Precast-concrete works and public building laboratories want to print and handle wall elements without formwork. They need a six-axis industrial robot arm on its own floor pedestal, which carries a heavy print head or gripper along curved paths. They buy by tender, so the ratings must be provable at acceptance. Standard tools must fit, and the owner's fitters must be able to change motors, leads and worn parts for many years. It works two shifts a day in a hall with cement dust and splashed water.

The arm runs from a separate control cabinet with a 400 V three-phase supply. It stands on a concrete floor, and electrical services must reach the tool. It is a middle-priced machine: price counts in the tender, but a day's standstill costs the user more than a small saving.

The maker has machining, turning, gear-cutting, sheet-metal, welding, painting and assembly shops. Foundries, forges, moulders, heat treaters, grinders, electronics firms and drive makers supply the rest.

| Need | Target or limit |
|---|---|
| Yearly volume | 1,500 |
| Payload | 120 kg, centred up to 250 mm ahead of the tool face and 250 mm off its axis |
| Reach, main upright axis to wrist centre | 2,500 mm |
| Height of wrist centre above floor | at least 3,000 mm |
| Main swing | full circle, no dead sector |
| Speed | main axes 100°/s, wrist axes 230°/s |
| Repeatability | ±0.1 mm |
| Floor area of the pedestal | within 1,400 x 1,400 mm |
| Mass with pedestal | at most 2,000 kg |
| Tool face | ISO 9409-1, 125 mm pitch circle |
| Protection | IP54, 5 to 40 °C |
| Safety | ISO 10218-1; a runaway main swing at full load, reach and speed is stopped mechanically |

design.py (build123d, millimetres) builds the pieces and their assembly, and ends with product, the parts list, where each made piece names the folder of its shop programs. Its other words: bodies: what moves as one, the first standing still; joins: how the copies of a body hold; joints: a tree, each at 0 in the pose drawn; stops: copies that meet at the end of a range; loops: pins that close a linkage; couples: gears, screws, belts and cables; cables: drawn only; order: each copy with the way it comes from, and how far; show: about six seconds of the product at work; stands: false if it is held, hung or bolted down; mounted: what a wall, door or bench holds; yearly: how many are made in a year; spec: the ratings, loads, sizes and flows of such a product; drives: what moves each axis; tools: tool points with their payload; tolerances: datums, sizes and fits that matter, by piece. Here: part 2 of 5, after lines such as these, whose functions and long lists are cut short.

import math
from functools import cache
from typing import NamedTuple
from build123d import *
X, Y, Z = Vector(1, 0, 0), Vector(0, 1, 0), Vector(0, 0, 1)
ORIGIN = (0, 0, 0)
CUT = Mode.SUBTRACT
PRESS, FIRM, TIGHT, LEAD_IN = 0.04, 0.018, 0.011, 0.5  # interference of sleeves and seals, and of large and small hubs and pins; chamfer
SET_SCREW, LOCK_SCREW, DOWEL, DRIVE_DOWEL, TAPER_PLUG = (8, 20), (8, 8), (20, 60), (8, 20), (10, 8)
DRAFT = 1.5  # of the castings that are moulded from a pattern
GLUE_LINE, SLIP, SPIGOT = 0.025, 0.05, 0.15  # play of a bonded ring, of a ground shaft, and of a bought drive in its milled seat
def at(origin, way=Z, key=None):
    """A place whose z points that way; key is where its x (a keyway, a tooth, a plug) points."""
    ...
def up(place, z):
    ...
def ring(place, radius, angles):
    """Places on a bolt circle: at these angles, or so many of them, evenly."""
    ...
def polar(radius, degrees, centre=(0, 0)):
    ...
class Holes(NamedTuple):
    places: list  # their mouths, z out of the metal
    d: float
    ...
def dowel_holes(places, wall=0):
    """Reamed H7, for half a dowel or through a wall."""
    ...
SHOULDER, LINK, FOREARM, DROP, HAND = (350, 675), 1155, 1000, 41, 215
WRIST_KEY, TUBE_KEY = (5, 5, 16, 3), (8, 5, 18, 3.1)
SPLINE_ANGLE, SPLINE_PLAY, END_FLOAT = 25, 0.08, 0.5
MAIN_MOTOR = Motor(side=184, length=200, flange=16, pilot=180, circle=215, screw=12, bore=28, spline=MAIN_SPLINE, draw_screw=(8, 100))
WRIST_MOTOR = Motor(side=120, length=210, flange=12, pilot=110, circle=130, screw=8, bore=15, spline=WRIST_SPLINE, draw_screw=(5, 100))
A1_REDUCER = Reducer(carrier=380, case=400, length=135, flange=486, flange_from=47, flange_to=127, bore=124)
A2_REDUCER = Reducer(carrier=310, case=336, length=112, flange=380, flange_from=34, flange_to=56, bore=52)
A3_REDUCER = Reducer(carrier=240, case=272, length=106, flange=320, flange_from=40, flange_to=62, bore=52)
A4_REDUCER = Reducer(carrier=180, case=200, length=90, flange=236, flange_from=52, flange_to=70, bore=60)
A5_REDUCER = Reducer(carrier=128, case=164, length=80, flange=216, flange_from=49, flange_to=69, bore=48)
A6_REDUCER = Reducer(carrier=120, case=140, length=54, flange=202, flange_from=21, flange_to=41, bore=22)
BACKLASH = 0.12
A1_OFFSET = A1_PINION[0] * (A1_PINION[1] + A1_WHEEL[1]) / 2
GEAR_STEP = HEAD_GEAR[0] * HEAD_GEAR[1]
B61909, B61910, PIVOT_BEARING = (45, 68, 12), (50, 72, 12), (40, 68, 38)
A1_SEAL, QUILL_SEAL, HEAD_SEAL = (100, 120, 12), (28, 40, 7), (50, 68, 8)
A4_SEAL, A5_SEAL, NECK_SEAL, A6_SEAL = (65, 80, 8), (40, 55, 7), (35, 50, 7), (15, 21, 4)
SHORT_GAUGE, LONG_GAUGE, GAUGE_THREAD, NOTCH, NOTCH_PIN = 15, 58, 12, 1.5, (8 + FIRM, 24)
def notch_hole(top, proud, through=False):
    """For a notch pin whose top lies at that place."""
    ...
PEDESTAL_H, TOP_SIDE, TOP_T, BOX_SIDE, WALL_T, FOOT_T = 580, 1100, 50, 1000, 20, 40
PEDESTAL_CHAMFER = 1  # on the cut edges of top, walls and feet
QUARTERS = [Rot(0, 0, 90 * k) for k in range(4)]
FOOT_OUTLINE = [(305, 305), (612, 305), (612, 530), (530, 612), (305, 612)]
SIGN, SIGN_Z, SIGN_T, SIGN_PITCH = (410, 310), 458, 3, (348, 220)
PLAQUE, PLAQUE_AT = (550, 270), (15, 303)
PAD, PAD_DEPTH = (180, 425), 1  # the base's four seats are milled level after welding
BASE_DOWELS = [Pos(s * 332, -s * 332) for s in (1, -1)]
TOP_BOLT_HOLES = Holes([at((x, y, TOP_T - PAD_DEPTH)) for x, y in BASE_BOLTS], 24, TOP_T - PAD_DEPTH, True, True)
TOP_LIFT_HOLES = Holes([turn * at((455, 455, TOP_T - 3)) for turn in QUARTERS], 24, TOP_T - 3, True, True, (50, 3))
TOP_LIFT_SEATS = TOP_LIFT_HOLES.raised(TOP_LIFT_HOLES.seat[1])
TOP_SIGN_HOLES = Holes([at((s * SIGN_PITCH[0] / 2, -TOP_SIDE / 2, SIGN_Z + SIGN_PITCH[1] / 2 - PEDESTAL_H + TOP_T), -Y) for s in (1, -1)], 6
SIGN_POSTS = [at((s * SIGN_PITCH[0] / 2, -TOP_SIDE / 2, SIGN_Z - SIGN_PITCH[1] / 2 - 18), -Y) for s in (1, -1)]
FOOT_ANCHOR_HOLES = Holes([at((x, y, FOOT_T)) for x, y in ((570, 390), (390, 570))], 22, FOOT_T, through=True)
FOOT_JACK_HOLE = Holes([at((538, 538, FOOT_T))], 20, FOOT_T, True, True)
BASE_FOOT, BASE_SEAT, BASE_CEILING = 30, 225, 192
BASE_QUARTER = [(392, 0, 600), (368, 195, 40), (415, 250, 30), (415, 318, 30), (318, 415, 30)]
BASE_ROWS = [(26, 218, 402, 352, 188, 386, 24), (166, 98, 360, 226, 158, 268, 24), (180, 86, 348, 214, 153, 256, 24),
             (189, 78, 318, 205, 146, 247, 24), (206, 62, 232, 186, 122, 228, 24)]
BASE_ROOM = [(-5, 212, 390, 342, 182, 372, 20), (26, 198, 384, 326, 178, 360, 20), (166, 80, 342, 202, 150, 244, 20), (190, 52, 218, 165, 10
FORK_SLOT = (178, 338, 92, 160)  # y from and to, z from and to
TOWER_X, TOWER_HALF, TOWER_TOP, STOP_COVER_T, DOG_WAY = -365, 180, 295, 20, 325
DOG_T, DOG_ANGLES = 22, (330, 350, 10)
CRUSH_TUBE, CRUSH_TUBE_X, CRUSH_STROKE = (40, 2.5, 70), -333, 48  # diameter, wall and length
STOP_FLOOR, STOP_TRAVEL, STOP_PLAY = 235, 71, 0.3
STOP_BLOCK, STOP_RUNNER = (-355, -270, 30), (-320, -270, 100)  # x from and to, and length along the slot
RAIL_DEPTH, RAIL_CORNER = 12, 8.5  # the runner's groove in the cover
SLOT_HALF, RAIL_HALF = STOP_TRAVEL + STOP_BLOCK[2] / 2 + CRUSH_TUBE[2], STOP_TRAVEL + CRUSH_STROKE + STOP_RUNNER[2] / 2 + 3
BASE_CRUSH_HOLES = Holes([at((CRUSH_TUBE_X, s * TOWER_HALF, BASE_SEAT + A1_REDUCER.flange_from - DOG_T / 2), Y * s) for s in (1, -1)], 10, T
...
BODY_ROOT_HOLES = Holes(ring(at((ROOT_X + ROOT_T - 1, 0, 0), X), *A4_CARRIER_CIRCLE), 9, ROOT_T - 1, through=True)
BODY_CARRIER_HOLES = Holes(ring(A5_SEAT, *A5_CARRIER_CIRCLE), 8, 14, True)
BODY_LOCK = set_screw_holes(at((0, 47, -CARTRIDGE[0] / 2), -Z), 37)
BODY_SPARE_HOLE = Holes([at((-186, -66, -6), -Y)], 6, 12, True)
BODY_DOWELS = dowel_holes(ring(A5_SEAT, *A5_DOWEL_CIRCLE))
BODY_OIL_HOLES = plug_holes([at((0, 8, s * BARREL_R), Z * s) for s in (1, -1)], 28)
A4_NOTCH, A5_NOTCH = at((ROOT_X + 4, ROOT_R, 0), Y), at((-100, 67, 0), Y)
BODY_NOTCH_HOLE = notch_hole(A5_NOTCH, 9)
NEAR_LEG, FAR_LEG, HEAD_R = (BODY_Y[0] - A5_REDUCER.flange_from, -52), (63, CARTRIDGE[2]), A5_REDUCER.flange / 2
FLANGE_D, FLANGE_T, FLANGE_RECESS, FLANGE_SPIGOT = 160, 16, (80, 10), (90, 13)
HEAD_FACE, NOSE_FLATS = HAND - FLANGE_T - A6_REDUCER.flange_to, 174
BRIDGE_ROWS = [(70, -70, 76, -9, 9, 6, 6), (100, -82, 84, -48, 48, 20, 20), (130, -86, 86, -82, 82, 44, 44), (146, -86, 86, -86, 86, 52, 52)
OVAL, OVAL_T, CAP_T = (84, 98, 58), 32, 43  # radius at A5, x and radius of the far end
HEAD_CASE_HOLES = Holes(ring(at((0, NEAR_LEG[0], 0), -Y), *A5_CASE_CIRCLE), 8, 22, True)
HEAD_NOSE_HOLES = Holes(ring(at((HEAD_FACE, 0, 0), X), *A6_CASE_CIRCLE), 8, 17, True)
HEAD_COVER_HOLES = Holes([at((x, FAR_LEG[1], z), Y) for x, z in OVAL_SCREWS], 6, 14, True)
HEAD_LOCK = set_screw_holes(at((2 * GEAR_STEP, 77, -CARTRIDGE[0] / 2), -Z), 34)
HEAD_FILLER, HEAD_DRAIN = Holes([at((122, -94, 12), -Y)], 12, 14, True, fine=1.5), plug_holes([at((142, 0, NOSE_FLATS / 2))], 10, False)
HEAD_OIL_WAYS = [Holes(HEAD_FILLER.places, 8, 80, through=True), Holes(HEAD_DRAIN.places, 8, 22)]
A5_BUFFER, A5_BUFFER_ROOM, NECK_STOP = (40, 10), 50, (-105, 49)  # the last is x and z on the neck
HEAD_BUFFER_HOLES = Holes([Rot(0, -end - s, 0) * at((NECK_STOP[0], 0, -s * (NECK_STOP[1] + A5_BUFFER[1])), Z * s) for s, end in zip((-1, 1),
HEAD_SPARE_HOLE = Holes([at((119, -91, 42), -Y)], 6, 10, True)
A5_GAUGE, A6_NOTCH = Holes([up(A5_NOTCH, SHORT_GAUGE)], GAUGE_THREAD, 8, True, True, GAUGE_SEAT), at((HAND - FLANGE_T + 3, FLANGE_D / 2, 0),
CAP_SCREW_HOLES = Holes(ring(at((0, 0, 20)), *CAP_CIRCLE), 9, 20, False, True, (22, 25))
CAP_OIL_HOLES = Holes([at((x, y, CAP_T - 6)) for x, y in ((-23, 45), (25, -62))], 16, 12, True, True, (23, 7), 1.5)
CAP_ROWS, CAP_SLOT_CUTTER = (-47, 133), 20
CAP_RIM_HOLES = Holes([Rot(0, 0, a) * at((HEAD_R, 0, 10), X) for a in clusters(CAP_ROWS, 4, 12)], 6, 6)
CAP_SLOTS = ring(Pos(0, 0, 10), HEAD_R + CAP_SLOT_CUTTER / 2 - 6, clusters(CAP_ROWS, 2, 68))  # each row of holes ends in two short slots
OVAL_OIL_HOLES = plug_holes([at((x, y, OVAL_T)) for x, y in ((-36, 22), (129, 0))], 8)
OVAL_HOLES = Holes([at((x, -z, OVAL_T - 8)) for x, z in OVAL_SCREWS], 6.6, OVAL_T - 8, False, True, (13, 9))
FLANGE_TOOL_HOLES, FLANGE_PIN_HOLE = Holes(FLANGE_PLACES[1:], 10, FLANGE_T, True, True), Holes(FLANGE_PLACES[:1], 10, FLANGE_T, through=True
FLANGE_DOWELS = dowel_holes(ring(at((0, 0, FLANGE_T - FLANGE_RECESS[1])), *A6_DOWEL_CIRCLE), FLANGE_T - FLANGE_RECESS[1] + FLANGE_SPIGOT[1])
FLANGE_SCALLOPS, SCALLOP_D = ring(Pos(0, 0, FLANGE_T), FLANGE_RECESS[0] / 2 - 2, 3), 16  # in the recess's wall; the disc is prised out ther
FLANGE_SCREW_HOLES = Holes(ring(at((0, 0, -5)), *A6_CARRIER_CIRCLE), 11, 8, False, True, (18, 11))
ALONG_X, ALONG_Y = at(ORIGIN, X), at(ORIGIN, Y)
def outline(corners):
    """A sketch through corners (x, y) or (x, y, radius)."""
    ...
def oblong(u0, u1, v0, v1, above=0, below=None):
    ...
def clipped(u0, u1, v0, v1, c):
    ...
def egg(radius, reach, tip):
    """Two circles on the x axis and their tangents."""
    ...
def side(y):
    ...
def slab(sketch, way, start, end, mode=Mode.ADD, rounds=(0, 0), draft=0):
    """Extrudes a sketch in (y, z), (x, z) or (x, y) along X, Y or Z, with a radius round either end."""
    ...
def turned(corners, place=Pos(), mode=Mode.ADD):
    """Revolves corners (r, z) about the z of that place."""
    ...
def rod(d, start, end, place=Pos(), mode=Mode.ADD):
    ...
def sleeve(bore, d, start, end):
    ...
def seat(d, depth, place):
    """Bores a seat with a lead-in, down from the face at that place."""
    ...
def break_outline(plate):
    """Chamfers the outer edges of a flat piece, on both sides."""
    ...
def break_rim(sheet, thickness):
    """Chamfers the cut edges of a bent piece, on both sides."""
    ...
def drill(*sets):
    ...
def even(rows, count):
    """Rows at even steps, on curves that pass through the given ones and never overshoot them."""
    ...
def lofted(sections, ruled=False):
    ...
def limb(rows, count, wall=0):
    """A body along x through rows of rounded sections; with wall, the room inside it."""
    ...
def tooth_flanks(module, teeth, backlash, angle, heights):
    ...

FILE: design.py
@cache
def toothed(module, teeth, backlash=BACKLASH, angle=20, heights=(-1.25, 0, 1)):
    flanks = tooth_flanks(module, teeth, backlash, angle, heights)
    edges = [e for a, b in zip(flanks, flanks[1:] + flanks[:1]) for e in (Edge.make_three_point_arc(*a), Edge.make_line(a[-1], b[0]))]
    return Face(Wire(edges))


BROACHED = (-0.6, 0, 1.15)  # tip, middle and root of a hub's spline, in modules from the pitch circle


def splined_bore(spline, start, end):
    slab(toothed(spline.module, spline.teeth, 0, SPLINE_ANGLE, BROACHED), Z, start, end, CUT)


def hob_splines(shaft):
    for spline, end, neck, shoulder in shaft.splined_ends():
        turned(sleeve(spline.neck, spline.d + 1, neck, shoulder), mode=CUT)
        teeth = toothed(spline.module, spline.teeth, SPLINE_PLAY, SPLINE_ANGLE, (-1.25, 0, 1.05))
        slab(Face(Wire.make_circle(spline.d), [teeth.outer_wire()]), Z, *sorted((end, neck)), CUT)


def rim_notch(place, start, end):
    """A zeroing notch across a rim, along the x of that place."""
    rod(4, start, end, place * at((0, 0, 2 - NOTCH), X), CUT)


def ear(gauge, turn, length):
    """A lug for a zeroing gauge, which reaches back to its casting that way. It is cast high, and spot-faced."""
    stock = gauge.seat[1] / 2
    extrude(gauge.raised(stock)[0] * Rot(0, 0, turn) * oblong(-14, 14, -length, 14, 13, 0), -gauge.depth - stock)


def keyway_reach(bore, key):
    return round(bore) / 2 + key[1] - key[3] + 0.3


def keyway(bore, start, end, key=WRIST_KEY):
    slab(oblong(0, keyway_reach(bore, key), -key[0] / 2, key[0] / 2), Z, start, end, CUT)


def key_outline(key):
    with BuildSketch() as sketch:
        SlotOverall(key[2], key[0])
    return sketch.face()


def key_seat(d, z, key):
    return at((round(d) / 2 - key[3], 0, z), X, Z)


def key_seats(shaft, place=Pos()):
    return [place * key_seat(shaft.diameter(z), z, shaft.key) for z in shaft.keys]


def shaft_profile(shaft):
    """The outside of a stepped shaft, with a lead-in at both ends; a spline's is as deep as its teeth."""
    corners, z = [], 0
    for d, length in shaft.steps:
        corners += [(d / 2, z), (d / 2, z + length)]
        z += length
    near, far = ((spline.d - spline.neck) / 2 if spline else LEAD_IN for spline in shaft.splines)
    lead_ins = {0: (near, near), len(corners) - 1: (far, far)} | {2 * step + end: sizes for step, end, *sizes in shaft.cones}
    for k, (depth, length) in sorted(lead_ins.items(), reverse=True):
        (r, z), sense = corners[k], (-1) ** k
        corners[k:k + 1] = [(r - depth, z), (r, z + sense * length)][::sense]
    return corners


def bore_profile(steps, start=0):
    """A stepped bore, (diameter, length) from start, with a lead-in at both ends."""
    corners, z = [], start
    for d, length in steps:
        corners += [(d / 2, z), (d / 2, z + length)]
        z += length
    first, last = corners[0][0], corners[-1][0]
    return [(first + LEAD_IN, start), (first, start + LEAD_IN), *corners[1:-1], (last, z - LEAD_IN), (last + LEAD_IN, z)]


def drill_in_turn(sets):
    for holes in sets:
        drill(holes)


def mill_keyways(shaft):
    extrude([place * key_outline(shaft.key) for place in key_seats(shaft)], shaft.key[1], mode=CUT)


# Pedestal

def top_outline():
    with BuildSketch() as sketch:
        add(clipped(-TOP_SIDE / 2, TOP_SIDE / 2, -TOP_SIDE / 2, TOP_SIDE / 2, 25))
        add(clipped(-405, 405, -405, 405, 235), mode=CUT)
    return sketch.face()


def make_pedestal_top():
    with BuildPart() as top:
        extrude(top_outline(), TOP_T)
        chamfer(top.edges().filter_by(Plane.XY), PEDESTAL_CHAMFER)
        for turn in QUARTERS:
            slab(turn * oblong(*PAD, *PAD, 12), Z, TOP_T - PAD_DEPTH, TOP_T, CUT)
        for place in BASE_DOWELS:
            seat(DOWEL[0] - FIRM, TOP_T, up(place, TOP_T - PAD_DEPTH))
        for place in TOP_LIFT_SEATS:
            seat(*TOP_LIFT_HOLES.seat, place)
        drill(TOP_BOLT_HOLES, TOP_LIFT_HOLES._replace(seat=None), TOP_SIGN_HOLES)
    return top.part


def wall_outline():
    half, top, foot = BOX_SIDE / 2, PEDESTAL_H - TOP_T, FOOT_OUTLINE[0][0] - 5
    with BuildSketch() as sketch:
        add(outline([(-half, FOOT_T), (-foot, FOOT_T), (-foot, 15), (foot, 15), (foot, FOOT_T), (half - WALL_T, FOOT_T), (half - WALL_T, top), (-half, top)]))
        add(clipped(-205, 205, 132, 358, 32), mode=CUT)
        for x in (-302, 302):  # fork-lift slots
            add(clipped(x - 68, x + 68, 434, top + 30, 22), mode=CUT)
    return sketch.face()


def stands_on_foot(edge):
    """These two edges of a wall stay square."""
    return round(edge.center().Y) == FOOT_T


def make_pedestal_wall():
    with BuildPart() as wall:
        extrude(wall_outline(), WALL_T)
        chamfer([edge for edge in wall.edges().filter_by(Plane.XY) if not stands_on_foot(edge)], PEDESTAL_CHAMFER)
    return wall.part


def make_pedestal_foot():
    with BuildPart() as foot:
        extrude(outline(FOOT_OUTLINE), FOOT_T)
        chamfer(foot.edges().filter_by(Plane.XY), PEDESTAL_CHAMFER)
        drill(FOOT_ANCHOR_HOLES, FOOT_JACK_HOLE)
    return foot.part


def make_clamp_bar():
    """Welded between two walls, below their windows"""
    with BuildPart() as bar:
        with BuildSketch():
            Rectangle(*CLAMP_BAR[:2])
        extrude(amount=-CLAMP_BAR[2])
        drill(BAR_CLAMP_HOLES)
    return bar.part


def sign_outline():
    with BuildSketch() as sketch:
        RectangleRounded(*SIGN, 15)
        with Locations([(p.position.X, z) for p in SIGN_POSTS for z in (SIGN_PITCH[1] / 2, p.position.Z - SIGN_Z)]):
            Circle(3.3, mode=CUT)
    return sketch.face()


def make_sign():
    with BuildPart() as sign:
        extrude(sign_outline(), SIGN_T)
        break_outline(sign)
    return sign.part


def plaque_outline():
    with BuildSketch() as sketch:
        RectangleRounded(*PLAQUE, 3)
    return sketch.face()


def make_plaque():
    with BuildPart() as plaque:
        extrude(plaque_outline(), SIGN_T)
        break_outline(plaque)
    return plaque.part


# Base

def mirrored(quarter):
    """All the corners of an outline that is symmetric about x and y, from those of its first quarter."""
    half = quarter + [(-x, y, r) for x, y, r in quarter[::-1]]
    return half + [(x, -y, r) for x, y, r in half[-2:0:-1]]


def base_cone(rows):
    return lofted([Plane.XY.offset(z) * outline(mirrored([(front, 0, 12 * r), (x1, y1, 4 * r), (x0, y0, r)])) for z, x0, y0, x1, y1, front, r in rows], True)


@cache
def base_casting(stock=0):
    y0, y1, z0, z1 = FORK_SLOT
    with BuildPart() as base:
        slab(outline(mirrored(BASE_QUARTER)), Z, -stock, BASE_FOOT, rounds=(0, 4))
        add(base_cone(BASE_ROWS))
        slab(oblong(TOWER_X, -190, -TOWER_HALF, TOWER_HALF, 12), Z, 20, TOWER_TOP + stock)
        rod(2 * DOG_WAY, 200, TOWER_TOP + 10, mode=CUT)
        rod(410, 195, BASE_SEAT + 3 + stock)
        add(base_cone(BASE_ROOM), mode=CUT)
        slab(outline([(226, 180), (242, 180), (290, 98), (256, 98)]), Y, -84, 84)
        slab(outline([(242, 200), (272, 112, 8), (400, 112), (400, 200)]), Y, -72, 72, CUT, rounds=(6, 6))  # flat for the rating plate
        slab(oblong(-162, 162, 34, 180, 20), X, TOWER_X + 22, -200, CUT)
        width, height, z = BOX_WINDOW
        slab(oblong(-width / 2, width / 2, z - height / 2, z + height / 2, 20), X, TOWER_X - 5, TOWER_X + 30, CUT)
        for s in (1, -1):
            slab(oblong(min(s * y0, s * y1), max(s * y0, s * y1), z0, z1, 18), X, -420, 420, CUT)
            slab(Pos(0, s * 136) * oblong(-341, -314, -22, 22, 10), Z, 160, STOP_FLOOR - 20, CUT)
        slab(oblong(TOWER_X - 5, STOP_BLOCK[1], stock - SLOT_HALF, SLOT_HALF - stock), Z, STOP_FLOOR + stock, TOWER_TOP + 10, CUT)
        slab(oblong(-222, 222, -20, 12, 8), Y, -430, 430, CUT)  # only the four feet bear
        slab(oblong(-190, 190, -20, 12, 8), X, -430, 430, CUT)
        slab(oblong(-430, TOWER_X, -TOWER_HALF - 8, TOWER_HALF + 8), Z, 0, 100, CUT)  # face for the connector box
        rod(A1_SEAL[0] + 8, 180, 240, mode=CUT)
    return base.part


def make_base():
    with BuildPart() as base:
        add(base_casting())
        seat(A1_REDUCER.carrier + SPIGOT, 3, at((0, 0, BASE_SEAT + 3)))
        seat(A1_SEAL[1], A1_SEAL[2], at((0, 0, BASE_SEAT)))
        for place in BASE_DOWELS:
            seat(DOWEL[0] + 0.1, BASE_FOOT, up(place, BASE_FOOT))
        drill(BASE_BOLT_HOLES, BASE_CARRIER_HOLES, BASE_COVER_HOLES, BASE_COVER_DOWELS, BASE_CRUSH_HOLES, BASE_BOX_HOLES, BASE_EARTH_HOLE, BASE_OIL_HOLE)
    return base.part


RUNNER_Z = (TOWER_TOP + 2 * STOP_PLAY, TOWER_TOP + RAIL_DEPTH - STOP_PLAY)


def stop_outline(back, front, length):
    return oblong(back, front, -length / 2, length / 2, RAIL_CORNER)


def make_trailing_stop():
    """The dog pushes it along its greased slot, so that A1 turns a little more than once. Its runner keeps it square"""
    with BuildPart() as stop:
        slab(stop_outline(*STOP_BLOCK), Z, STOP_FLOOR + SLIP, RUNNER_Z[0])
        slab(oblong(TOWER_X, STOP_RUNNER[0], -SLOT_HALF, SLOT_HALF), Z, TOWER_TOP - STOP_PLAY, RUNNER_Z[0], CUT)
        slab(stop_outline(*STOP_RUNNER), Z, *RUNNER_Z)
    return stop.part


CRUSH_STUD, CRUSH_RELIEF, CRUSH_FLOOR = 20, (7.7, 3), 3
CRUSH_OUTSIDE = Shaft([(BASE_CRUSH_HOLES.d, CRUSH_STUD), CRUSH_TUBE[::2]], [])
CRUSH_BORE = (CRUSH_TUBE[0] - 2 * CRUSH_TUBE[1], CRUSH_TUBE[2] - CRUSH_FLOOR)


def make_crush_tube():
    """Screwed in by hand, with thread locker"""
    with BuildPart() as tube:
        add(plain_shaft(CRUSH_OUTSIDE))
        turned(sleeve(CRUSH_RELIEF[0], CRUSH_TUBE[0], CRUSH_STUD - CRUSH_RELIEF[1], CRUSH_STUD), mode=CUT)
        seat(*CRUSH_BORE, Pos(0, 0, CRUSH_OUTSIDE.length))
    return tube.part


COVER_NOTCH = Pos(0, 0, -TOWER_TOP) * A1_NOTCH
COVER_NOTCH_HOLE = notch_hole(COVER_NOTCH, COVER_NOTCH.position.Z - STOP_COVER_T)
COVER_DOWELS = dowel_holes(BASE_COVER_DOWELS.raised(STOP_COVER_T - TOWER_TOP), STOP_COVER_T)
COVER_SCREW_HOLES = Holes(BASE_COVER_HOLES.raised(STOP_COVER_T - TOWER_TOP), 11, STOP_COVER_T, through=True)
RAIL_X = (STOP_RUNNER[0] - STOP_PLAY / 2, STOP_RUNNER[1] + STOP_PLAY / 2)


def stop_cover_outline():
    with BuildSketch() as sketch:
        add(oblong(TOWER_X + 2, -212, -TOWER_HALF, TOWER_HALF, 12))
        Circle(A1_REDUCER.flange / 2 + 8, mode=CUT)
    return sketch.face()


def make_stop_cover():
    with BuildPart() as cover:
        extrude(stop_cover_outline(), STOP_COVER_T)
        break_outline(cover)
        slab(oblong(*RAIL_X, -RAIL_HALF, RAIL_HALF, RAIL_CORNER), Z, 0, RAIL_DEPTH, CUT)
        drill(COVER_NOTCH_HOLE, COVER_DOWELS, COVER_SCREW_HOLES)
    return cover.part


DOG_HOLES = Holes(ring(at((0, 0, DOG_T)), A1_CASE_CIRCLE[0], DOG_ANGLES), 17.5, DOG_T, through=True)
DOG_NOSE, DOG_FACED, DOG_END = (296, 23, 26), 254, 64  # x of its middle, radius and half its width; x to which the plate is faced; y of its short end


def dog_outline(stock):
    neck = [(243, 43, 11), (270, DOG_NOSE[2] - 2, 20), (DOG_NOSE[0], DOG_NOSE[2] - 2, 0)]
    return outline([(*polar(207, -35), 5), (*polar(246, -35), 5), (*polar(250, -21), 150), *((x, -y, r) for x, y, r in neck), *neck[::-1],
                    (238, DOG_END + stock, 5), (198, DOG_END + stock, 5), (*polar(210, -2), 150), (*polar(210, -19), 150)])


def dog_casting(stock=2):
    (x, radius, half), parting = DOG_NOSE, Pos(0, 0, DOG_T / 2)
    with BuildPart() as dog:
        slab(Pos(x, DOG_T / 2) * Rot(0, 0, 180) * egg(radius, 50, 9), Y, -half - 1, half + 1, rounds=(6, 6))
        extrude(parting * oblong(200, DOG_WAY, -half, half), radius + 1, both=True, taper=DRAFT, mode=Mode.INTERSECT)
        extrude(parting * dog_outline(stock), DOG_T / 2 + stock, both=True, taper=DRAFT)
    return dog.part


def make_stop_dog():
    """Cast steel, tempered: the folding tube puts about 450 MPa on its neck."""
    with BuildPart() as dog:
        add(dog_casting())
        for z in (-DOG_T, DOG_T):
            slab(oblong(100, DOG_FACED, -200, 200), Z, z, z + DOG_T, CUT)
        slab(oblong(100, DOG_FACED, DOG_END, 200), Z, 0, DOG_T, CUT)
        drill(DOG_HOLES)
    return dog.part


def channel(u0, u1, back, tips, t):
    """The section of a sheet with two flanges, bent at a radius of its thickness."""
    return outline([(u0, tips[0]), (u0, back, 2 * t), (u1, back, 2 * t), (u1, tips[1]), (u1 - t, tips[1]), (u1 - t, back + t, t), (u0 + t, back + t, t), (u0 + t, tips[0])])


FRAME_LEGS, FRAME_EAR, FRAME_RELIEF, FRAME_NOTCH = (BOX_DEPTH[0] - 7, BOX_DEPTH[1] - 5), 40, 7, 9
EDGE_SEAL = (3, 1.2)  # the gap between a leg and the cover that it fills, and how far the cover presses it in
FRAME_SEAT = at((TOWER_X, 0, 0), -X, -Y)
FRAME_SIDE_HOLES = BOX_SIDE_HOLES._replace(places=[FRAME_SEAT.inverse() * p for p in BOX_SIDE_HOLES.places])


@cache
def make_box_frame():
    half, (low, high), bend = TOWER_HALF, BOX_Z, 2 * FRAME_T
    with BuildPart() as frame:
        slab(channel(low, high, 0, FRAME_LEGS, FRAME_T), X, -half + EDGE_SEAL[0], half - EDGE_SEAL[0])
        for s in (1, -1):
            slab(Pos(s * half, 0) * oblong(-FRAME_NOTCH, FRAME_NOTCH, low, high), Z, 0, FRAME_NOTCH, CUT)
        slab(channel(-half, half, 0, (FRAME_EAR, FRAME_EAR), FRAME_T), Y, low + FRAME_RELIEF, high - FRAME_RELIEF)
        with BuildSketch():
            with Locations((0, BOX_WINDOW[2])):
                RectangleRounded(*BOX_WINDOW[:2], 20)
            with Locations([(-p.position.Y, p.position.Z) for p in BASE_BOX_HOLES.places + BASE_EARTH_HOLE.places]):
                Circle(4.5)
            with Locations([(x, BOARD_SEAT.position.Z + y) for x, y in BOARD_HOLES]):
                Circle(2.1)
        extrude(amount=bend, mode=CUT)
        drill(FRAME_SIDE_HOLES)
    return frame.part


def edge_seal(z0, z1):
    """Clipped round three edges of a leg; its ends plug the frame's corners"""
    half, grip = TOWER_HALF + EDGE_SEAL[1], 12
    panel = FRAME_SEAT.inverse() * up(BOX_PANEL, EDGE_SEAL[1] - COVER_T)
    with BuildPart() as seal:
        extrude(panel * oblong(-half, half, -300, 300), -300)
        extrude(up(panel, -grip) * oblong(grip - half, half - grip, -300, 300), -300, mode=CUT)
        slab(oblong(-half, half, z0, z1), Z, 0, BOX_DEPTH[0], Mode.INTERSECT)
        add(make_box_frame(), mode=CUT)
    return seal.part


def make_lower_box_seal():
    return edge_seal(BOX_Z[0] - 1.5, BOX_Z[0] + FRAME_RELIEF)


def make_upper_box_seal():
    return edge_seal(BOX_Z[1] - FRAME_RELIEF, BOX_Z[1] + 1.5)


def on_panel(x, z):
    """A point of the box's side, as (down the panel, out of it)."""
    point = (BOX_PANEL.inverse() * Pos(x, 0, z)).position
    return point.Y, point.Z


COVER_HALF, PANEL_HALF = TOWER_HALF + COVER_T, math.hypot(BOX_DEPTH[0] - BOX_DEPTH[1], BOX_Z[1] - BOX_Z[0]) / 2
COVER_WING = [(-PANEL_HALF, -8), *sorted(on_panel(TOWER_X - 1, z) for z in BOX_Z), (PANEL_HALF, -8)]
COVER_HOLES = [BOX_PANEL.inverse() * p for p in BOX_SIDE_HOLES.places]
WING_HOLES = [(5.5, COVER_HOLES), (9, [COVER_EARTH])]


def make_box_cover():
    with BuildPart() as cover:
        extrude(Rot(0, 180, 0) * (Plane.XZ * channel(-COVER_HALF, COVER_HALF, 0, (300, 300), COVER_T)), 300, both=True)
        slab(outline([(-PANEL_HALF, 1), *COVER_WING, (PANEL_HALF, 1)]), X, -200, 200, Mode.INTERSECT)
        break_rim(cover, COVER_T)
        with BuildSketch():
            with Locations(MOTOR_SOCKET):
                RectangleRounded(112, 36, 3)
                with Locations(SOCKET_SCREWS):
                    Circle(2.25)
            with Locations(DATA_SOCKET, TOOL_SOCKET):
                Circle(16.2)
            with Locations(HATCH_AT):
                RectangleRounded(*HATCH)
                with Locations(LID_SCREWS):
                    Circle(BOX_SIDE_HOLES.d / 2)
        extrude(amount=-COVER_T, mode=CUT)
        for d, places in WING_HOLES:
            rod(d, -3, 3, places, CUT)
    return cover.part


def lid_outline():
    with BuildSketch() as sketch:
        RectangleRounded(*LID)
        with Locations(LID_SCREWS):
            Circle(LID_HOLE / 2, mode=CUT)
    return sketch.face()


def make_box_lid():
    with BuildPart() as lid:
        extrude(lid_outline(), COVER_T)
        break_outline(lid)
    return lid.part


def make_lid_gasket():
    with BuildPart() as gasket:
        with BuildSketch():
            add(lid_outline())
            RectangleRounded(*HATCH, mode=CUT)
        extrude(amount=GASKET_T)
    return gasket.part


def make_resolver_board():
    with BuildPart() as board:
        with BuildSketch():
            Rectangle(*BOARD[:2])
            with Locations(BOARD_HOLES):
                Circle(1.6, mode=CUT)
        extrude(amount=BOARD[2])
    return board.part


GUIDE_TUBE = Shaft([(A1_SEAL[0] - 0.1, 190), (A1_SEAL[0] + 0.06, DECK_Z - CEILING_Z), (110, 8)], [], 90, cones=[(0, 0, 2.5, 8)])


def make_guide_tube():
    with BuildPart() as tube:
        turned(shaft_profile(GUIDE_TUBE) + bore_profile([(GUIDE_TUBE.bore, GUIDE_TUBE.length)])[::-1])
    return tube.part


# Column

def cheek_outline():
    with BuildSketch() as sketch:
        with BuildLine():
            Polyline(polar(CHEEK_R, 180, SHOULDER), *CHEEK_CHIN, polar(CHEEK_R, -62, SHOULDER))
            ThreePointArc(*[polar(CHEEK_R, a, SHOULDER) for a in (-62, 60, 180)])
        make_face()
        fillet(sketch.vertices().sort_by_distance((*CHEEK_CHIN[2], 0))[0], 400)
    return sketch.face()

@cache
def column_casting(stock=0):
    foot, shoulder = A1_REDUCER.flange / 2, at((SHOULDER[0], 0, SHOULDER[1]), Y)
    pad = MAIN_MOTOR.side / 2 + 3
    with BuildPart() as column:
        turned([(0, COLUMN_Z - stock), (foot, COLUMN_Z - stock), (foot, 398, 30), (170, 446, 150), (0, 466)])
        slab(oblong(-260, 260, 0, 260), Z, DECK_Z - 3, 480, CUT)
        slab(cheek_outline(), Y, *CHEEK_Y, rounds=(10, 30))
        slab(outline(TAIL), Y, *TAIL_Y, rounds=(12, 8))
        turned([(0, -60), (72, -60), (64, -146, 20), (42, -178, 6), (27, -178), (26, PIVOT_SEAT.position.Y - stock), (0, PIVOT_SEAT.position.Y - stock)], at((PIVOT[0], 0, PIVOT[1]), Y))
        for place, length in zip(COLUMN_STOPS, (80, 110)):
            root = CHEEK_Y[0] + 14 - place.position.Y
            add(lofted([up(place, z) * oblong(tip, root, -half, half, 12) for z, tip, half in ((0, -24, 27), (30, -24, 27), (length, root - 39, 15))], True))
        rod(A2_REDUCER.flange + 14, CHEEK_Y[0], -130, shoulder, CUT)
        rod(A2_LAND_D - 4, -5, stock, A2_LAND)
        ear(A1_GAUGE, -90, 45)
        ear(A2_GAUGE, -90, 30)
        add(Rot(0, 0, -50) * lofted([Plane.YZ.offset(x) * oblong(-w, w, 373 - h, 373 + h, h - 1) for x, w, h in ((232, 56, 18), (248, 42, 13), (253, 30, 7))], True))
        turned([(0, TAIL_Y[0] + 10), (36, TAIL_Y[0] + 10), (35, TAIL_Y[0] - 4, 3), (0, TAIL_Y[0] - 4)], at((-365, 0, 515), Y))  # round boss under the counterbalance
        for x, z in TAIL_LUGS:
            turned([(0, 4), (18, 4, 4), (18, 34, 4), (0, 34)], at((x, TAIL_Y[0], z), Y))
        slab(oblong(*TAIL_PAD[:2], TAIL_Y[0] + 16, TAIL_Y[1] - 16, 8), Z, TAIL_PAD[2] - 16, TAIL_PAD[2], rounds=(0, 2))
        slab(outline(TAIL_ROOM), Y, TAIL_FLOOR_Y, 100, CUT, rounds=(10, 0))
        slab(outline(CHIN_ROOM), Y, CHEEK_Y[0] + 25, 100, CUT, rounds=(10, 0))
        rod(32, 5, -140, PIVOT_SEAT, CUT)
        turned([(0, A2_MOTOR_Y + stock), (160 - stock, A2_MOTOR_Y + stock), (164, A2_MOTOR_Y - 4), (196, A2_MOTOR_Y - 4, 14), (200, 100), (0, 100)], shoulder, CUT)
        slab(oblong(-pad, pad, A1_OFFSET - pad, A1_OFFSET + pad, 14), Z, 380, DECK_Z + stock)
        rod(A1_REDUCER.case - 8, COLUMN_Z - 10, CEILING_Z, mode=CUT)
        rod(A1_SEAL[0] - 2 * stock, CEILING_Z - 1, DECK_Z + 10, mode=CUT)
        rod(72, -30, 10, A1_MOTOR_SEAT, CUT)
        rod(36, -40, 10, A2_MOTOR_SEAT, CUT)
    return column.part


def make_column():
    with BuildPart() as column:
        add(column_casting())
        seat(A1_REDUCER.case + SPIGOT, 10, at((0, 0, COLUMN_Z), -Z))
        rod(A2_LAND_D, 0, 5, A2_LAND, CUT)
        seat(A2_REDUCER.carrier + SPIGOT, 3, A2_LAND)
        for place in (A1_MOTOR_SEAT, A2_MOTOR_SEAT):
            seat(MAIN_MOTOR.pilot + SPIGOT, 5, place)
        seat(QUILL_SEAL[1], QUILL_SEAL[2], A2_MOTOR_SEAT * Pos(0, 0, -5))
        seat(PIVOT_BEARING[0], PIN_LENGTH - PIVOT_BEARING[2], PIVOT_SEAT)
        drill(COLUMN_CASE_HOLES, COLUMN_CARRIER_HOLES, COLUMN_A1_HOLES, COLUMN_A2_HOLES, COLUMN_OIL_HOLES,
              COLUMN_A2_OIL_HOLES, COLUMN_SHELF_HOLES, COLUMN_CLAMP_HOLES, A1_GAUGE, A2_GAUGE)
        drill_in_turn(COLUMN_LOCK)
    return column.part


SHELF_TOP, SHELF_BEND = 485, 10


def make_hose_shelf():
    y, t = TAIL_Y[0], SHELF_T
    with BuildPart() as shelf:
        slab(outline(SHELF), Z, SHELF_Z - t, SHELF_Z)
        slab(oblong(SHELF[0][0], SHELF[-1][0], y - 30, y), Z, SHELF_Z - t, SHELF_Z, CUT)
        slab(outline([(y - 30, SHELF_Z - t), (y, SHELF_Z - t, SHELF_BEND + t), (y, SHELF_TOP), (y - t, SHELF_TOP), (y - t, SHELF_Z, SHELF_BEND), (y - 30, SHELF_Z)]), X, SHELF[0][0], SHELF[-1][0])
        break_rim(shelf, t)
        rod(11, 0, t, COLUMN_SHELF_HOLES.places, CUT)
        drill(SHELF_CLAMP_HOLES)
    return shelf.part


# Link arm

def link_section(z, back, front, outer, crease, inner, outer_in, inner_in, wall=0):
    back, front, outer, inner = back + wall, front - wall, outer + wall, inner - wall
    half = [(-outer_in, outer, 11), (0, crease, 24), (-inner_in, inner, 14)]
    return Plane.XY.offset(z) * outline([(front + x, y, r) for x, y, r in half] + [(back - x, y, r) for x, y, r in half[::-1]])


def buffer_rim():
    """The rim on the link arm's hub, which rises to a horn for the front buffer."""
    last, first = (angle for _, angle, _ in A2_BUFFERS)
    with BuildPart() as rim:
        revolve(Rot(0, -last, 0) * outline(RIM), Axis.Y, last - first)
        slab(outline(RIM_EDGE), Y, -150, -50, Mode.INTERSECT)
        slab(outline([(0, 0), polar(300, 29), polar(300, 50)]), Y, -95, -50, CUT)  # its lip ends blunt
    return rim.part


@cache
def link_casting(stock=0):
    rows, elbow = even(LINK_ROWS, 34), at((0, 0, LINK), Y)
    with BuildPart() as link:
        add(lofted([link_section(*row) for row in rows]))
        add(lofted([side(y) * outline(corners) for y, corners in SCOOP.items()], True), mode=CUT)
        slab(outline([(-300, 20), (-266, 20), (-258, -62, 60), (-140, -62, 48), (-130, 10), (120, -20), (160, -95), (200, -95), (200, -200), (-300, -200)]), Y, -400, -100, CUT)
        for z in CLAMP_Z:
            slab(oblong(-68, 68, z - 22, z + 22, 10), Y, CLAMP_PAD_Y, -360)
        rod(24, 0, -14, LINK_SPARE_HOLES.places)
        add(lofted([link_section(*row, LINK_WALL) for row in rows if 100 < row[0] < 1010]), mode=CUT)
        slab(oblong(*HARNESS_MOUTH), Z, 20, 150, CUT)
        extrude([place * oblong(-12, 12, -18, 11, 8) for place in LINK_HARNESS_HOLES.places + LINK_EARTH_HOLE.places], -28)
        extrude([side(y0) * outline(corners) for y0, corners in LINK_POCKETS], 66, dir=Y, mode=CUT)
        turned([(r, y + stock * (y == HUB_Y), *rest) for r, y, *rest in HUB], ALONG_Y)
        slab(outline(HUB_NIB), Y, *HUB_NIB_Y, rounds=(4, 4))
        add(buffer_rim())
        extrude(LINK_BUFFER_HOLES.places[0] * oblong(-48, 26, -27, 27, 4), -36)
        turned([(0, -PIN_BOSS[1]), (PIN_BOSS[0] / 2, -PIN_BOSS[1], 4), (PIN_BOSS[0] / 2, 30), (0, 30)], up(PIN_SEAT, -PIN_LENGTH))
        turned(HUB_ROOM, ALONG_Y, CUT)
        slab(outline([(-300, -90), (-152, -90), (-150, 50, 40), (-215, 150), (-300, 150)]), Y, BALANCER_Y - FORK_GAP / 2, BALANCER_Y + FORK_GAP / 2, CUT)
        rod(70, stock, 80, PIN_SEAT, CUT)
        turned([(0, HEAD_RIM_Y), (164, HEAD_RIM_Y, 5), (164, -208, 8), (135, -222), (0, -222)], elbow)
        rod(A3_REDUCER.case + 2, A3_SEAT_Y + 3 + stock, HEAD_RIM_Y + 5, elbow, CUT)
        slab(oblong(-62, -4, LINK - 238, LINK - 186, 12), Y, -186, -114, rounds=(0, 8))  # meets the forearm's buffers
        extrude(LINK_LUG_HOLE.places[0] * oblong(-24, 30, -18, 18), -45)
        turned([(0, POCKET_Y), (118, POCKET_Y, 5), (126, -380), (0, -380)], elbow, CUT)
        rod(GROMMET_BOSS, stock, -15, LINK_GROMMET_HOLE.places)
        rod(HOSE_EXIT_D, 0, 230, HOSE_EXIT, CUT)
    return link.part


def make_link_arm():
    with BuildPart() as link:
        add(link_casting())
        seat(A2_REDUCER.case + SPIGOT, 58, at((0, HUB_Y, 0), Y))
        seat(A3_REDUCER.case + 8, HEAD_RIM_Y - A3_SEAT_Y - 3, at((0, HEAD_RIM_Y, LINK), Y))
        seat(A3_REDUCER.carrier + SPIGOT, 3, at((0, A3_SEAT_Y + 3, LINK), Y))
        seat(PIVOT_BEARING[0], PIN_LENGTH, PIN_SEAT)
        low, high = A3_GAUGE_STEP
        slab(oblong(low.X, high.X, low.Z, high.Z, A3_GAUGE_CORNER), Y, low.Y, high.Y, CUT)
        drill(LINK_CASE_HOLES, LINK_CARRIER_HOLES, LINK_CLAMP_HOLES, LINK_SPARE_HOLES, LINK_LUG_HOLE, LINK_HARNESS_HOLES, LINK_EARTH_HOLE,
              LINK_GROMMET_HOLE, LINK_BUFFER_HOLES, LINK_NOTCH_HOLE, A3_GAUGE)
        drill_in_turn([A3_GAUGE_WAY, *LINK_LOCK])
    return link.part


def make_harness_plate():
    x0, x1, y0, y1, radius = HARNESS_MOUTH
    with BuildPart() as plate:
        with BuildSketch():
            add(oblong(x0 + 2, x1 - 2, 2, y1 - y0 - 3, radius))
            with Locations(HARNESS_WAY):
                Circle(HOSE_GLAND[0] / 2 + 0.25, mode=CUT)
                with Locations(GLAND_SCREWS):
                    Circle(3.3, mode=CUT)
            with Locations([HARNESS_SEAT.inverse() * place for place in LINK_HARNESS_HOLES.places + LINK_EARTH_HOLE.places]):
                Circle(4.5, mode=CUT)
        extrude(amount=FRAME_T)
    return plate.part


# Forearm

@cache
def forearm_casting(stock=0):
    nose, bore = at((0, 0, -DROP), X), A4_REDUCER.case / 2 - 4
    pad, motor_y = MAIN_MOTOR.side / 2 + 3, A3_MOTOR_SEAT.position.Y
    with BuildPart() as room:
        add(limb(FOREARM_ROWS, 14, FOREARM_WALL))
        slab(oblong(-150, 150, -300, 300), X, *BULKHEAD, CUT)
        slab(oblong(-105, 105, -105, 105, 20), Y, 62, 150, CUT)
        rod(36, 0, -32, FOREARM_OIL_HOLES.places, CUT)
        turned([(0, 60), (80, 60), (70, 70, 10), (0, 70)], ALONG_Y)  # the motor pad is dished from inside, so that its middle freezes first
        rod(28, 10, -40, FOREARM_REAR_HOLES.places, CUT)
        rod(22, 10, -24, FOREARM_DOWELS.places, CUT)
        slab(oblong(*HOLDER_PAD), Z, 84, 150, CUT)
        slab(oblong(*HOLDER_CORE), Z, 80, HOLDER_Z - 2 * FOREARM_WALL, rounds=(0, 6))
        rod(SUMP_D, REAR_X - 10, WHEEL_X + GEAR_WIDTH + 6, at((0, 0, WRIST_MOTOR_Z["A4"]), X))
    with BuildPart() as forearm:
        add(limb(FOREARM_ROWS, 14))
        turned([(0, 0), (112, 0, 60), (112, 300), (0, 300)], Pos(228, -28, -36) * Rot(0, 1, 5) * ALONG_X)  # the cheek that runs out into the nose
        turned([(0, BOSS_Y - stock), (A3_REDUCER.flange / 2, BOSS_Y - stock), (A3_REDUCER.flange / 2 + 2, -50), (0, -50)], ALONG_Y)
        for place in FOREARM_BUFFER_HOLES.places:
            add(lofted([place * Pos(42 * t * t, 0, -80 * t) * oblong(-26, 70, -26, 26, 18) for t in (0, 0.35, 0.7, 1)]))
        slab(oblong(*HOLDER_PAD), Z, 80, HOLDER_Z)
        rod(16, 0, -14, FOREARM_NOTCH_HOLE.places)
        slab(oblong(-82, -48, -178, -130, 12), X, 60, 165, rounds=(3, 10))  # pad behind the cheek, with a nib at its corner
        slab(oblong(64, 72, -176, -168, 2), Y, -92, -70)
        slab(oblong(-178, -140, -22, 22, 8), Z, 148, FOREARM_FILLER.places[0].position.Z, rounds=(0, 3))
        turned([(0, -24), (24, -24), (15, 0, 5), (0, 0)], FOREARM_EYE_HOLE.places[0])
        slab(oblong(644, 676, -14, 14, 5), Z, -DROP - 123, -DROP - 110, rounds=(2, 0))  # pad under the nose
        slab(oblong(*SUMP_PAD), Z, SUMP_Z, SUMP_Z + 12, rounds=(2, 0))
        add(room.part, mode=CUT)
        rod(RETAINER[1] + 2, -10, stock, BULKHEAD_SEAT)
        rod(60, -30, 10, BULKHEAD_SEAT, CUT)
        turned([(106, SEAM_X), (A4_REDUCER.flange / 2, SEAM_X), (A4_REDUCER.flange / 2, NOSE_X + stock), (bore, NOSE_X + stock), (bore, 630), (106, 600)], nose)
        slab(oblong(-150, 150, -300, 300), X, REAR_X - 20, REAR_X - stock, CUT)
        slab(oblong(-pad, pad, -pad, pad, 12), Y, motor_y + stock, 150, CUT)
        rod(A3_REDUCER.case - 6, BOSS_Y - 10, A3_FLOOR_Y, ALONG_Y, CUT)
        rod(36, -100, 100, ALONG_Y, CUT)
    return forearm.part


def make_forearm():
    with BuildPart() as forearm:
        add(forearm_casting())
        seat(A3_REDUCER.case + SPIGOT, A3_FLOOR_Y - BOSS_Y, at((0, BOSS_Y, 0), -Y))
        seat(QUILL_SEAL[1], QUILL_SEAL[2], at((0, A3_FLOOR_Y, 0), -Y))
        seat(MAIN_MOTOR.pilot + SPIGOT, 5, A3_MOTOR_SEAT)
        seat(A4_REDUCER.case + SPIGOT, 22, at((NOSE_X, 0, -DROP), X))
        seat(B61909[1] - TIGHT, B61909[2] + RETAINER_SPIGOT, BULKHEAD_SEAT)
        drill(FOREARM_CASE_HOLES, FOREARM_NOSE_HOLES, FOREARM_REAR_HOLES, FOREARM_MOTOR_HOLES, FOREARM_BUFFER_HOLES,
              FOREARM_PAD_HOLES, FOREARM_OIL_HOLES, FOREARM_OIL_WAYS, BULKHEAD_HOLES, FOREARM_RETAINER_HOLES,
              FOREARM_DOWELS, FOREARM_FILLER, FOREARM_DRAIN, FOREARM_EYE_HOLE, FOREARM_SPARE_HOLE, FOREARM_NOTCH_HOLE)
        drill(FOREARM_OIL_ENDS)
        rod(28, 0, 5, FOREARM_PROPS, CUT)
    return forearm.part


def make_oil_tube():
    with BuildPart() as tube:
        turned(sleeve(*OIL_TUBE[:2], 0, OIL_TUBE[2]))
    return tube.part


RETAINER_OUTSIDE = Shaft([(B61909[1] - SLIP, RETAINER_SPIGOT), RETAINER[1:]], [], RETAINER[0])
RETAINER_BORE = [(RETAINER[0], 4), (70, 4), A4_SEAL[1:]]
RETAINER_HOLES = Holes(ring(Pos(0, 0, RETAINER_OUTSIDE.length), *RETAINER_CIRCLE), 6.6, RETAINER[2], through=True)


def make_bearing_retainer():
    """It clamps the A4 bearing, and its seal shuts the gear case"""
    with BuildPart() as retainer:
        add(plain_shaft(RETAINER_OUTSIDE, RETAINER_BORE))
        drill(RETAINER_HOLES)
    return retainer.part


# Diameter, depth and place. The two pinions pass through their motors' seats; under the A6 motor sits a seal
A4_PILOT, A5_PILOT, A6_PILOT = (at((z + DROP, 0, MOTOR_PLATE_T)) for z in WRIST_MOTOR_Z.values())
PLATE_SEATS = {"A4 motor": (WRIST_MOTOR.pilot + SLIP, MOTOR_PLATE_T + 1, A4_PILOT), "A5 motor": (WRIST_MOTOR.pilot + SLIP, MOTOR_PLATE_T + 1, A5_PILOT),
               "A6 motor": (WRIST_MOTOR.pilot + SLIP, 6, A6_PILOT), "seal": (*A5_SEAL[1:], up(A6_PILOT, -6)), "hub": (A5_SEAL[0] + 8, 4, up(A6_PILOT, -6 - A5_SEAL[2]))}


def motor_plate_outline():
    _, y0, y1, z0, z1, radius, _ = FOREARM_ROWS[0]
    return oblong(z0 + DROP, z1 + DROP, y0, y1, radius)


def make_motor_plate():
    with BuildPart() as plate:
        extrude(motor_plate_outline(), MOTOR_PLATE_T)
        break_outline(plate)
        for sizes in PLATE_SEATS.values():
            seat(*sizes)
        drill(PLATE_FIXING_HOLES, PLATE_DOWEL_HOLES, PLATE_LEVEL_HOLE, PLATE_MOTOR_HOLES)
    return plate.part


def holder_outline():
    with BuildSketch() as sketch:
        add(outline(HOLDER))
        with Locations([(p.position.X, p.position.Y) for p in FOREARM_PAD_HOLES.places]):
            Circle(5, mode=CUT)
    return sketch.face()


def make_hose_holder():
    with BuildPart() as holder:
        slab(holder_outline(), Z, HOLDER_Z, HOLDER_Z + HOLDER_T)
        drill(HOLDER_CLAMP_HOLES)
    return holder.part


# Wrist

@cache
def body_casting(stock=0):
    bore = NECK_SLEEVE[0] / 2
    with BuildPart() as body:
        add(limb(NECK_ROWS, 12))
        turned([(0, ROOT_X - 3 - stock), (ROOT_R, ROOT_X - 3 - stock), (ROOT_R, ROOT_X + ROOT_T, 9), (0, ROOT_X + ROOT_T)], ALONG_X)
        turned([(0, BODY_Y[0] - stock), (BARREL_R, BODY_Y[0] - stock), (BARREL_R, BODY_Y[1] - 3, 12), (36, BODY_Y[1] - 3), (36, BODY_Y[1] + stock), (0, BODY_Y[1] + stock)], ALONG_Y)
        slab(oblong(-202, -146, -24, 12, 12), Y, BODY_SPARE_HOLE.places[0].position.Y, -40, rounds=(5, 0))
        rod(18, 0, -12, BODY_NOTCH_HOLE.places)
        turned([(0, ROOT_X - 10), (bore - 3, ROOT_X - 10), (bore - 3, ROOT_X + 56), (bore + 2, ROOT_X + 62), (bore + 2, 37, 20), (0, 37)], ALONG_X, CUT)
        rod(2 * bore - 6, BODY_Y[0] - 10, 0, ALONG_Y, CUT)
        rod(40, 0, BODY_Y[1] + 10, ALONG_Y, CUT)
    return body.part


def make_wrist_body():
    with BuildPart() as body:
        add(body_casting())
        seat(A4_REDUCER.carrier + SPIGOT, 3, A4_SEAT * Pos(0, 0, 3))
        seat(NECK_SLEEVE[0] + 9, 6, A4_SEAT)
        seat(NECK_SLEEVE[0], 56, A4_SEAT * Pos(0, 0, -6))
        seat(70 + SLIP, 48, A5_SEAT)
        seat(CARTRIDGE[0], BODY_Y[1] - CARTRIDGE[1], at((0, BODY_Y[1], 0), Y))
        rod(45, 20, CARTRIDGE[1], ALONG_Y, CUT)
        turned(sleeve(ROOT_LAND, 2 * ROOT_R, ROOT_X + ROOT_T - 1, ROOT_X + ROOT_T + 2), ALONG_X, CUT)
        rim_notch(A4_NOTCH, -8, 5)
        drill(BODY_ROOT_HOLES, BODY_CARRIER_HOLES, BODY_DOWELS, BODY_OIL_HOLES, BODY_SPARE_HOLE, BODY_NOTCH_HOLE)
        drill_in_turn(BODY_LOCK)
    return body.part


def nose_outline():
    with BuildSketch() as sketch:
        Circle(A6_REDUCER.flange / 2)
        Rectangle(NOSE_FLATS, NOSE_FLATS, mode=Mode.INTERSECT)
        fillet(sketch.vertices(), 20)
    return sketch.face()


@cache
def head_casting(stock=0):
    with BuildPart() as head:
        add(limb(BRIDGE_ROWS, 8))
        slab(nose_outline(), X, 136, HEAD_FACE + stock, rounds=(5, 0))
        slab(egg(HEAD_R - 1, 78, 72), Y, NEAR_LEG[0] + 7, NEAR_LEG[1], rounds=(6, 10))
        rod(2 * HEAD_R, NEAR_LEG[0] - stock, NEAR_LEG[0] + 20, ALONG_Y)
        slab(egg(*OVAL), Y, FAR_LEG[0], FAR_LEG[1] + stock, rounds=(12, 0))
        rod(28, 0, -25, HEAD_FILLER.places)
        rod(22, 0, -25, HEAD_SPARE_HOLE.places + HEAD_DRAIN.places)
        ear(A5_GAUGE, 90, 30)
        for place in HEAD_BUFFER_HOLES.places:
            turned([(0, 0), (A5_BUFFER_ROOM / 2, 0, 3), (A5_BUFFER_ROOM / 2 + 1, 15), (0, 15)], place, CUT)
        rod(A5_REDUCER.case - 6, NEAR_LEG[0] - 10, NEAR_LEG[1] + 3, ALONG_Y, CUT)
        rod(56, FAR_LEG[0] - 1, FAR_LEG[1] + 10, ALONG_Y, CUT)
        rod(38, -45, FAR_LEG[1] + 10, at((2 * GEAR_STEP, 0, 0), Y), CUT)
        rod(42, 2 * GEAR_STEP + 3, HEAD_FACE + 10, ALONG_X, CUT)
        rod(A6_REDUCER.case - 6, HEAD_FACE - 12, HEAD_FACE + 10, ALONG_X, CUT)
    return head.part

def make_wrist_head():
    far = at((0, FAR_LEG[1], 0), Y)
    with BuildPart() as head:
        add(head_casting())
        seat(A5_REDUCER.case + SPIGOT, 48, at((0, NEAR_LEG[0], 0), -Y))
        seat(A6_REDUCER.case + SPIGOT, 15, at((HEAD_FACE, 0, 0), X))
        rod(48, 2 * GEAR_STEP, HEAD_FACE, ALONG_X, CUT)
        seat(B61910[1] - TIGHT, B61910[2], far)
        seat(HEAD_SEAL[1], 10, far * Pos(0, 0, -B61910[2]))
        seat(15, 22, far * Pos(GEAR_STEP, 0))
        seat(CARTRIDGE[0], CARTRIDGE[2] - CARTRIDGE[1], far * Pos(2 * GEAR_STEP, 0))
        rod(45, 0, -88, far * Pos(2 * GEAR_STEP, 0), CUT)
        drill(HEAD_CASE_HOLES, HEAD_NOSE_HOLES, HEAD_COVER_HOLES, HEAD_FILLER, HEAD_DRAIN, HEAD_SPARE_HOLE, HEAD_BUFFER_HOLES, A5_GAUGE)
        drill_in_turn([*HEAD_OIL_WAYS, *HEAD_LOCK])
    return head.part


def cap_room():
    with BuildPart() as room:
        turned([(0, -10), (A5_REDUCER.case / 2 - 2, -10), (A5_REDUCER.case / 2 - 4, CAP_T - 18, 6), (0, CAP_T - 18)])
    return room.part


@cache
def cap_casting(stock=0):
    with BuildPart() as cap:
        turned([(0, -stock), (HEAD_R, -stock), (HEAD_R - 1, CAP_T - 8, 16), (60, CAP_T, 200), (0, CAP_T)])
        add(cap_room(), mode=CUT)
    return cap.part


def make_round_cap():
    with BuildPart() as cap:
        add(cap_casting())
        seat(A5_REDUCER.case + SPIGOT, 13, at(ORIGIN, -Z))
        rod(CAP_SLOT_CUTTER, -CAP_RIM_HOLES.d / 2, CAP_RIM_HOLES.d / 2, CAP_SLOTS, CUT)
        drill(CAP_SCREW_HOLES, CAP_OIL_HOLES, CAP_RIM_HOLES)
    return cap.part


def oval_room():
    return lofted([Plane.XY.offset(z) * egg(56 - inset, 2 * GEAR_STEP - 4, 36 - inset) for z, inset in ((-10, 0), (20, 1), (24, 4))], True)


@cache
def oval_casting(stock=0):
    rows = ((-stock, 0), (OVAL_T - 10, 0.7), (OVAL_T - 4, 3), (OVAL_T - 1, 7), (OVAL_T, 12))
    with BuildPart() as cover:
        add(lofted([Plane.XY.offset(z) * egg(OVAL[0] - inset, OVAL[1], OVAL[2] - inset) for z, inset in rows], True))
        add(oval_room(), mode=CUT)
        for turn in QUARTERS[1:]:  # these ribs keep the head bearing in, and the boss the idler
            extrude(up(turn, OVAL_T - 6) * oblong(31.5, 66, -6.5, 6.5, 3), OVAL_T - 6 + stock, dir=-Z, taper=DRAFT)
        turned([(0, 17), (10, 17), (10.5, OVAL_T - 6), (0, OVAL_T - 6)], Pos(GEAR_STEP, 0))
    return cover.part


def make_oval_cover():
    with BuildPart() as cover:
        add(oval_casting())
        drill(OVAL_HOLES, OVAL_OIL_HOLES)
    return cover.part


FLANGE_OUTSIDE = [(FLANGE_SPIGOT[0] / 2 - 1, -FLANGE_SPIGOT[1]), ((FLANGE_SPIGOT[0] - SLIP) / 2, 1 - FLANGE_SPIGOT[1]), ((FLANGE_SPIGOT[0] - SLIP) / 2, 0),
                  (FLANGE_D / 2 - 1, 0), (FLANGE_D / 2, 1), (FLANGE_D / 2, FLANGE_T - 1), (FLANGE_D / 2 - 1, FLANGE_T)]
FLANGE_NOTCH = at((FLANGE_D / 2, 0, 0), X, Z)


def make_tool_flange():
    with BuildPart() as flange:
        turned([(0, -FLANGE_SPIGOT[1]), *FLANGE_OUTSIDE, (0, FLANGE_T)])
        seat(*FLANGE_RECESS, Pos(0, 0, FLANGE_T))
        rod(SCALLOP_D, -FLANGE_RECESS[1], 0, FLANGE_SCALLOPS, CUT)
        rim_notch(FLANGE_NOTCH, 0, FLANGE_T)
        drill(FLANGE_TOOL_HOLES, FLANGE_PIN_HOLE, FLANGE_SCREW_HOLES, FLANGE_DOWELS)
    return flange.part


def make_flange_disc():
    with BuildPart() as disc:
        rod(FLANGE_RECESS[0] - 0.6, 0, COVER_T)
    return disc.part


# Counterbalance

SOCKET_D, EYE_D, EYE_WIDTH, SEAL_CORD, SEAL_GROOVE, SEAL_X = 92, 140, 54, 3.5, (5, 8), 375  # groove: depth and width
BAND_X, WIPER_X, WIPER_GROOVE = 358, 392, (4, 5)
HEAD_MOUTH = BARREL[1] - BARREL_THREAD - LAND[1]
O_RING_GROOVE = (LAND[0] + 5.5, HEAD_MOUTH + 4, HEAD_MOUTH + 9)
BARREL_END = [(BARREL_SCREW / 2 - 1.5, 0), (BARREL_SCREW / 2, 1.5), (BARREL_SCREW / 2, BARREL_THREAD + 2),
              (LAND[0] / 2 - 0.05, BARREL_THREAD + 5), (LAND[0] / 2 - 0.05, 43), (BARREL[2] / 2, 45)]
BARREL_REAR = [*BARREL_END[:2], (BARREL_SCREW / 2, REAR_THREAD + 3), (BARREL[2] / 2, REAR_THREAD + 6)]


def eye_casting():
    end, half = BARREL[0] + BARREL_THREAD, EYE_WIDTH / 2
    with BuildPart() as eye:
        turned([(31, -half), (EYE_D / 2 - 1, -half, 6), (EYE_D / 2, 0), (EYE_D / 2 - 1, half, 6), (31, half), (30, 0)], ALONG_Y)
        turned([(0, 44), (24, 44), (SOCKET_D / 2, 60, 8), (SOCKET_D / 2, end), (0, end)], ALONG_X)
        rod(BORE - 10, BARREL[0] - 6, end, ALONG_X, CUT)
    return eye.part


EYE_VENT = Holes([at((BARREL[0] - 3, 0, -SOCKET_D / 2), -Z)], 5, 22, True, True)  # for the breather of the room behind the piston


def make_cylinder_eye():
    with BuildPart() as eye:
        add(eye_casting())
        seat(PIVOT_BEARING[1] - PRESS, (EYE_WIDTH + PIVOT_BEARING[2]) / 2, at((0, -EYE_WIDTH / 2, 0), -Y))
        rod(BARREL_SCREW, BARREL[0], BARREL[0] + BARREL_THREAD, ALONG_X, CUT)
        drill(EYE_VENT)
    return eye.part


def make_barrel():
    length = BARREL[1] - BARREL[0]
    with BuildPart() as barrel:
        turned([*BARREL_REAR, *((r, length - z) for r, z in BARREL_END[::-1]), *bore_profile([(BORE, length)])[::-1]])
    return barrel.part


def make_barrel_nut():
    with BuildPart() as nut:
        add(plain_shaft(Shaft([BARREL_NUT], [], BARREL_SCREW)))
        drill(BARREL_NUT_HOLES)
    return nut.part


def gland_casting():
    x0, x1, half = MANIFOLD
    with BuildPart() as manifold:
        extrude(Plane.XZ * oblong(x0 - 1, x1 + 1, -half - 1.5, half + 1.5, 7), 26, both=True, taper=DRAFT)
        fillet([edge for k in (0, -1) for edge in manifold.faces().sort_by(Axis.Y)[k].edges()], 5)
    with BuildPart() as gland:
        turned([(0, HEAD_MOUTH), (SOCKET_D / 2, HEAD_MOUTH), (SOCKET_D / 2, x1 + 6, 5), (32, x1 + 7, 3), (32, GLAND_END), (0, GLAND_END)], ALONG_X)
        add(manifold.part)
        rod(ROD - 6, HEAD_MOUTH, GLAND_END, ALONG_X, CUT)
        rod(BORE - 10, HEAD_MOUTH, BARREL[1] + 13, ALONG_X, CUT)
    return gland.part


GLAND_GROOVES = {name: (ROD + 2 * depth, x, x + width)
                 for name, x, (depth, width) in (("guide band", BAND_X, GUIDE_BAND), ("seal", SEAL_X, SEAL_GROOVE), ("wiper", WIPER_X, WIPER_GROOVE))}


def make_cylinder_head():
    with BuildPart() as gland:
        add(gland_casting())
        seat(*LAND, at((HEAD_MOUTH, 0, 0), -X))
        rod(*O_RING_GROOVE, ALONG_X, CUT)
        rod(BARREL_SCREW, BARREL[1] - BARREL_THREAD, BARREL[1], ALONG_X, CUT)
        rod(OVERRUN[0], BARREL[1], BARREL[1] + OVERRUN[1], ALONG_X, CUT)
        rod(BORE - 4, BARREL[1], BARREL[1] + 16, ALONG_X, CUT)
        seat(ROD + ROD_PLAY, 60, at((GLAND_END, 0, 0), X))
        for groove in GLAND_GROOVES.values():
            rod(*groove, ALONG_X, CUT)
        drill(GLAND_PORTS, GLAND_PLUG_HOLES, GLAND_GAUGE_HOLE, GLAND_VALVE_HOLE)
        drill_in_turn(GLAND_PASSAGES)
    return gland.part


ROD_NECK, ROD_CONE, ROD_FLATS = (35, 14), 15, 30  # the seals slide on over a cone of this angle, and clear the spanner flats
PISTON_ROD = Shaft([(BORE - ROD_PLAY, PISTON), (ROD - 0.06, ROD_LENGTH - PISTON - ROD_NECK[1]), ROD_NECK, (21, 5), (ROD_EYE_HOLE.d, 27)], [])
PISTON_GROOVES = {name: (BORE - 2 * depth, z, z + width) for name, z, (depth, width) in (("seal", 4, SEAL_GROOVE), ("guide band", 15, GUIDE_BAND))}


def with_cone(profile):
    radius, z = profile[4]
    return [*profile[:4], (radius, z - (radius - ROD_NECK[0] / 2) / math.tan(math.radians(ROD_CONE))), *profile[5:]]


def make_piston_rod():
    with BuildPart() as piston:
        turned([(0, 0), *with_cone(shaft_profile(PISTON_ROD)), (0, PISTON_ROD.length)])
        for floor, start, end in PISTON_GROOVES.values():
            turned(sleeve(floor, BORE, start, end), mode=CUT)
        for turn in QUARTERS[::2]:
            slab(turn * oblong(ROD_FLATS / 2, ROD, -ROD, ROD), Z, ROD_LENGTH - ROD_NECK[1] + 1, ROD_LENGTH, CUT)
    return piston.part


def rod_eye_outline(stock):
    with BuildSketch() as sketch:
        Circle(SOCKET_D / 2)
        add(oblong(-EYE_SHANK - stock, 0, -21, 21))
        fillet(sketch.vertices().filter_by_position(Axis.X, -45, -35), 20)
    return sketch.face()


ROD_EYE_HALF = PIVOT_BEARING[2] / 2 + 2


def rod_eye_casting(stock=2):
    with BuildPart() as eye:
        extrude(rod_eye_outline(stock), ROD_EYE_HALF + stock, taper=DRAFT)
        mirror(about=Plane.XY)
        turned([(0, -30), (31.3, -30), (30, 0), (31.3, 30), (0, 30)], mode=CUT)
    return eye.part
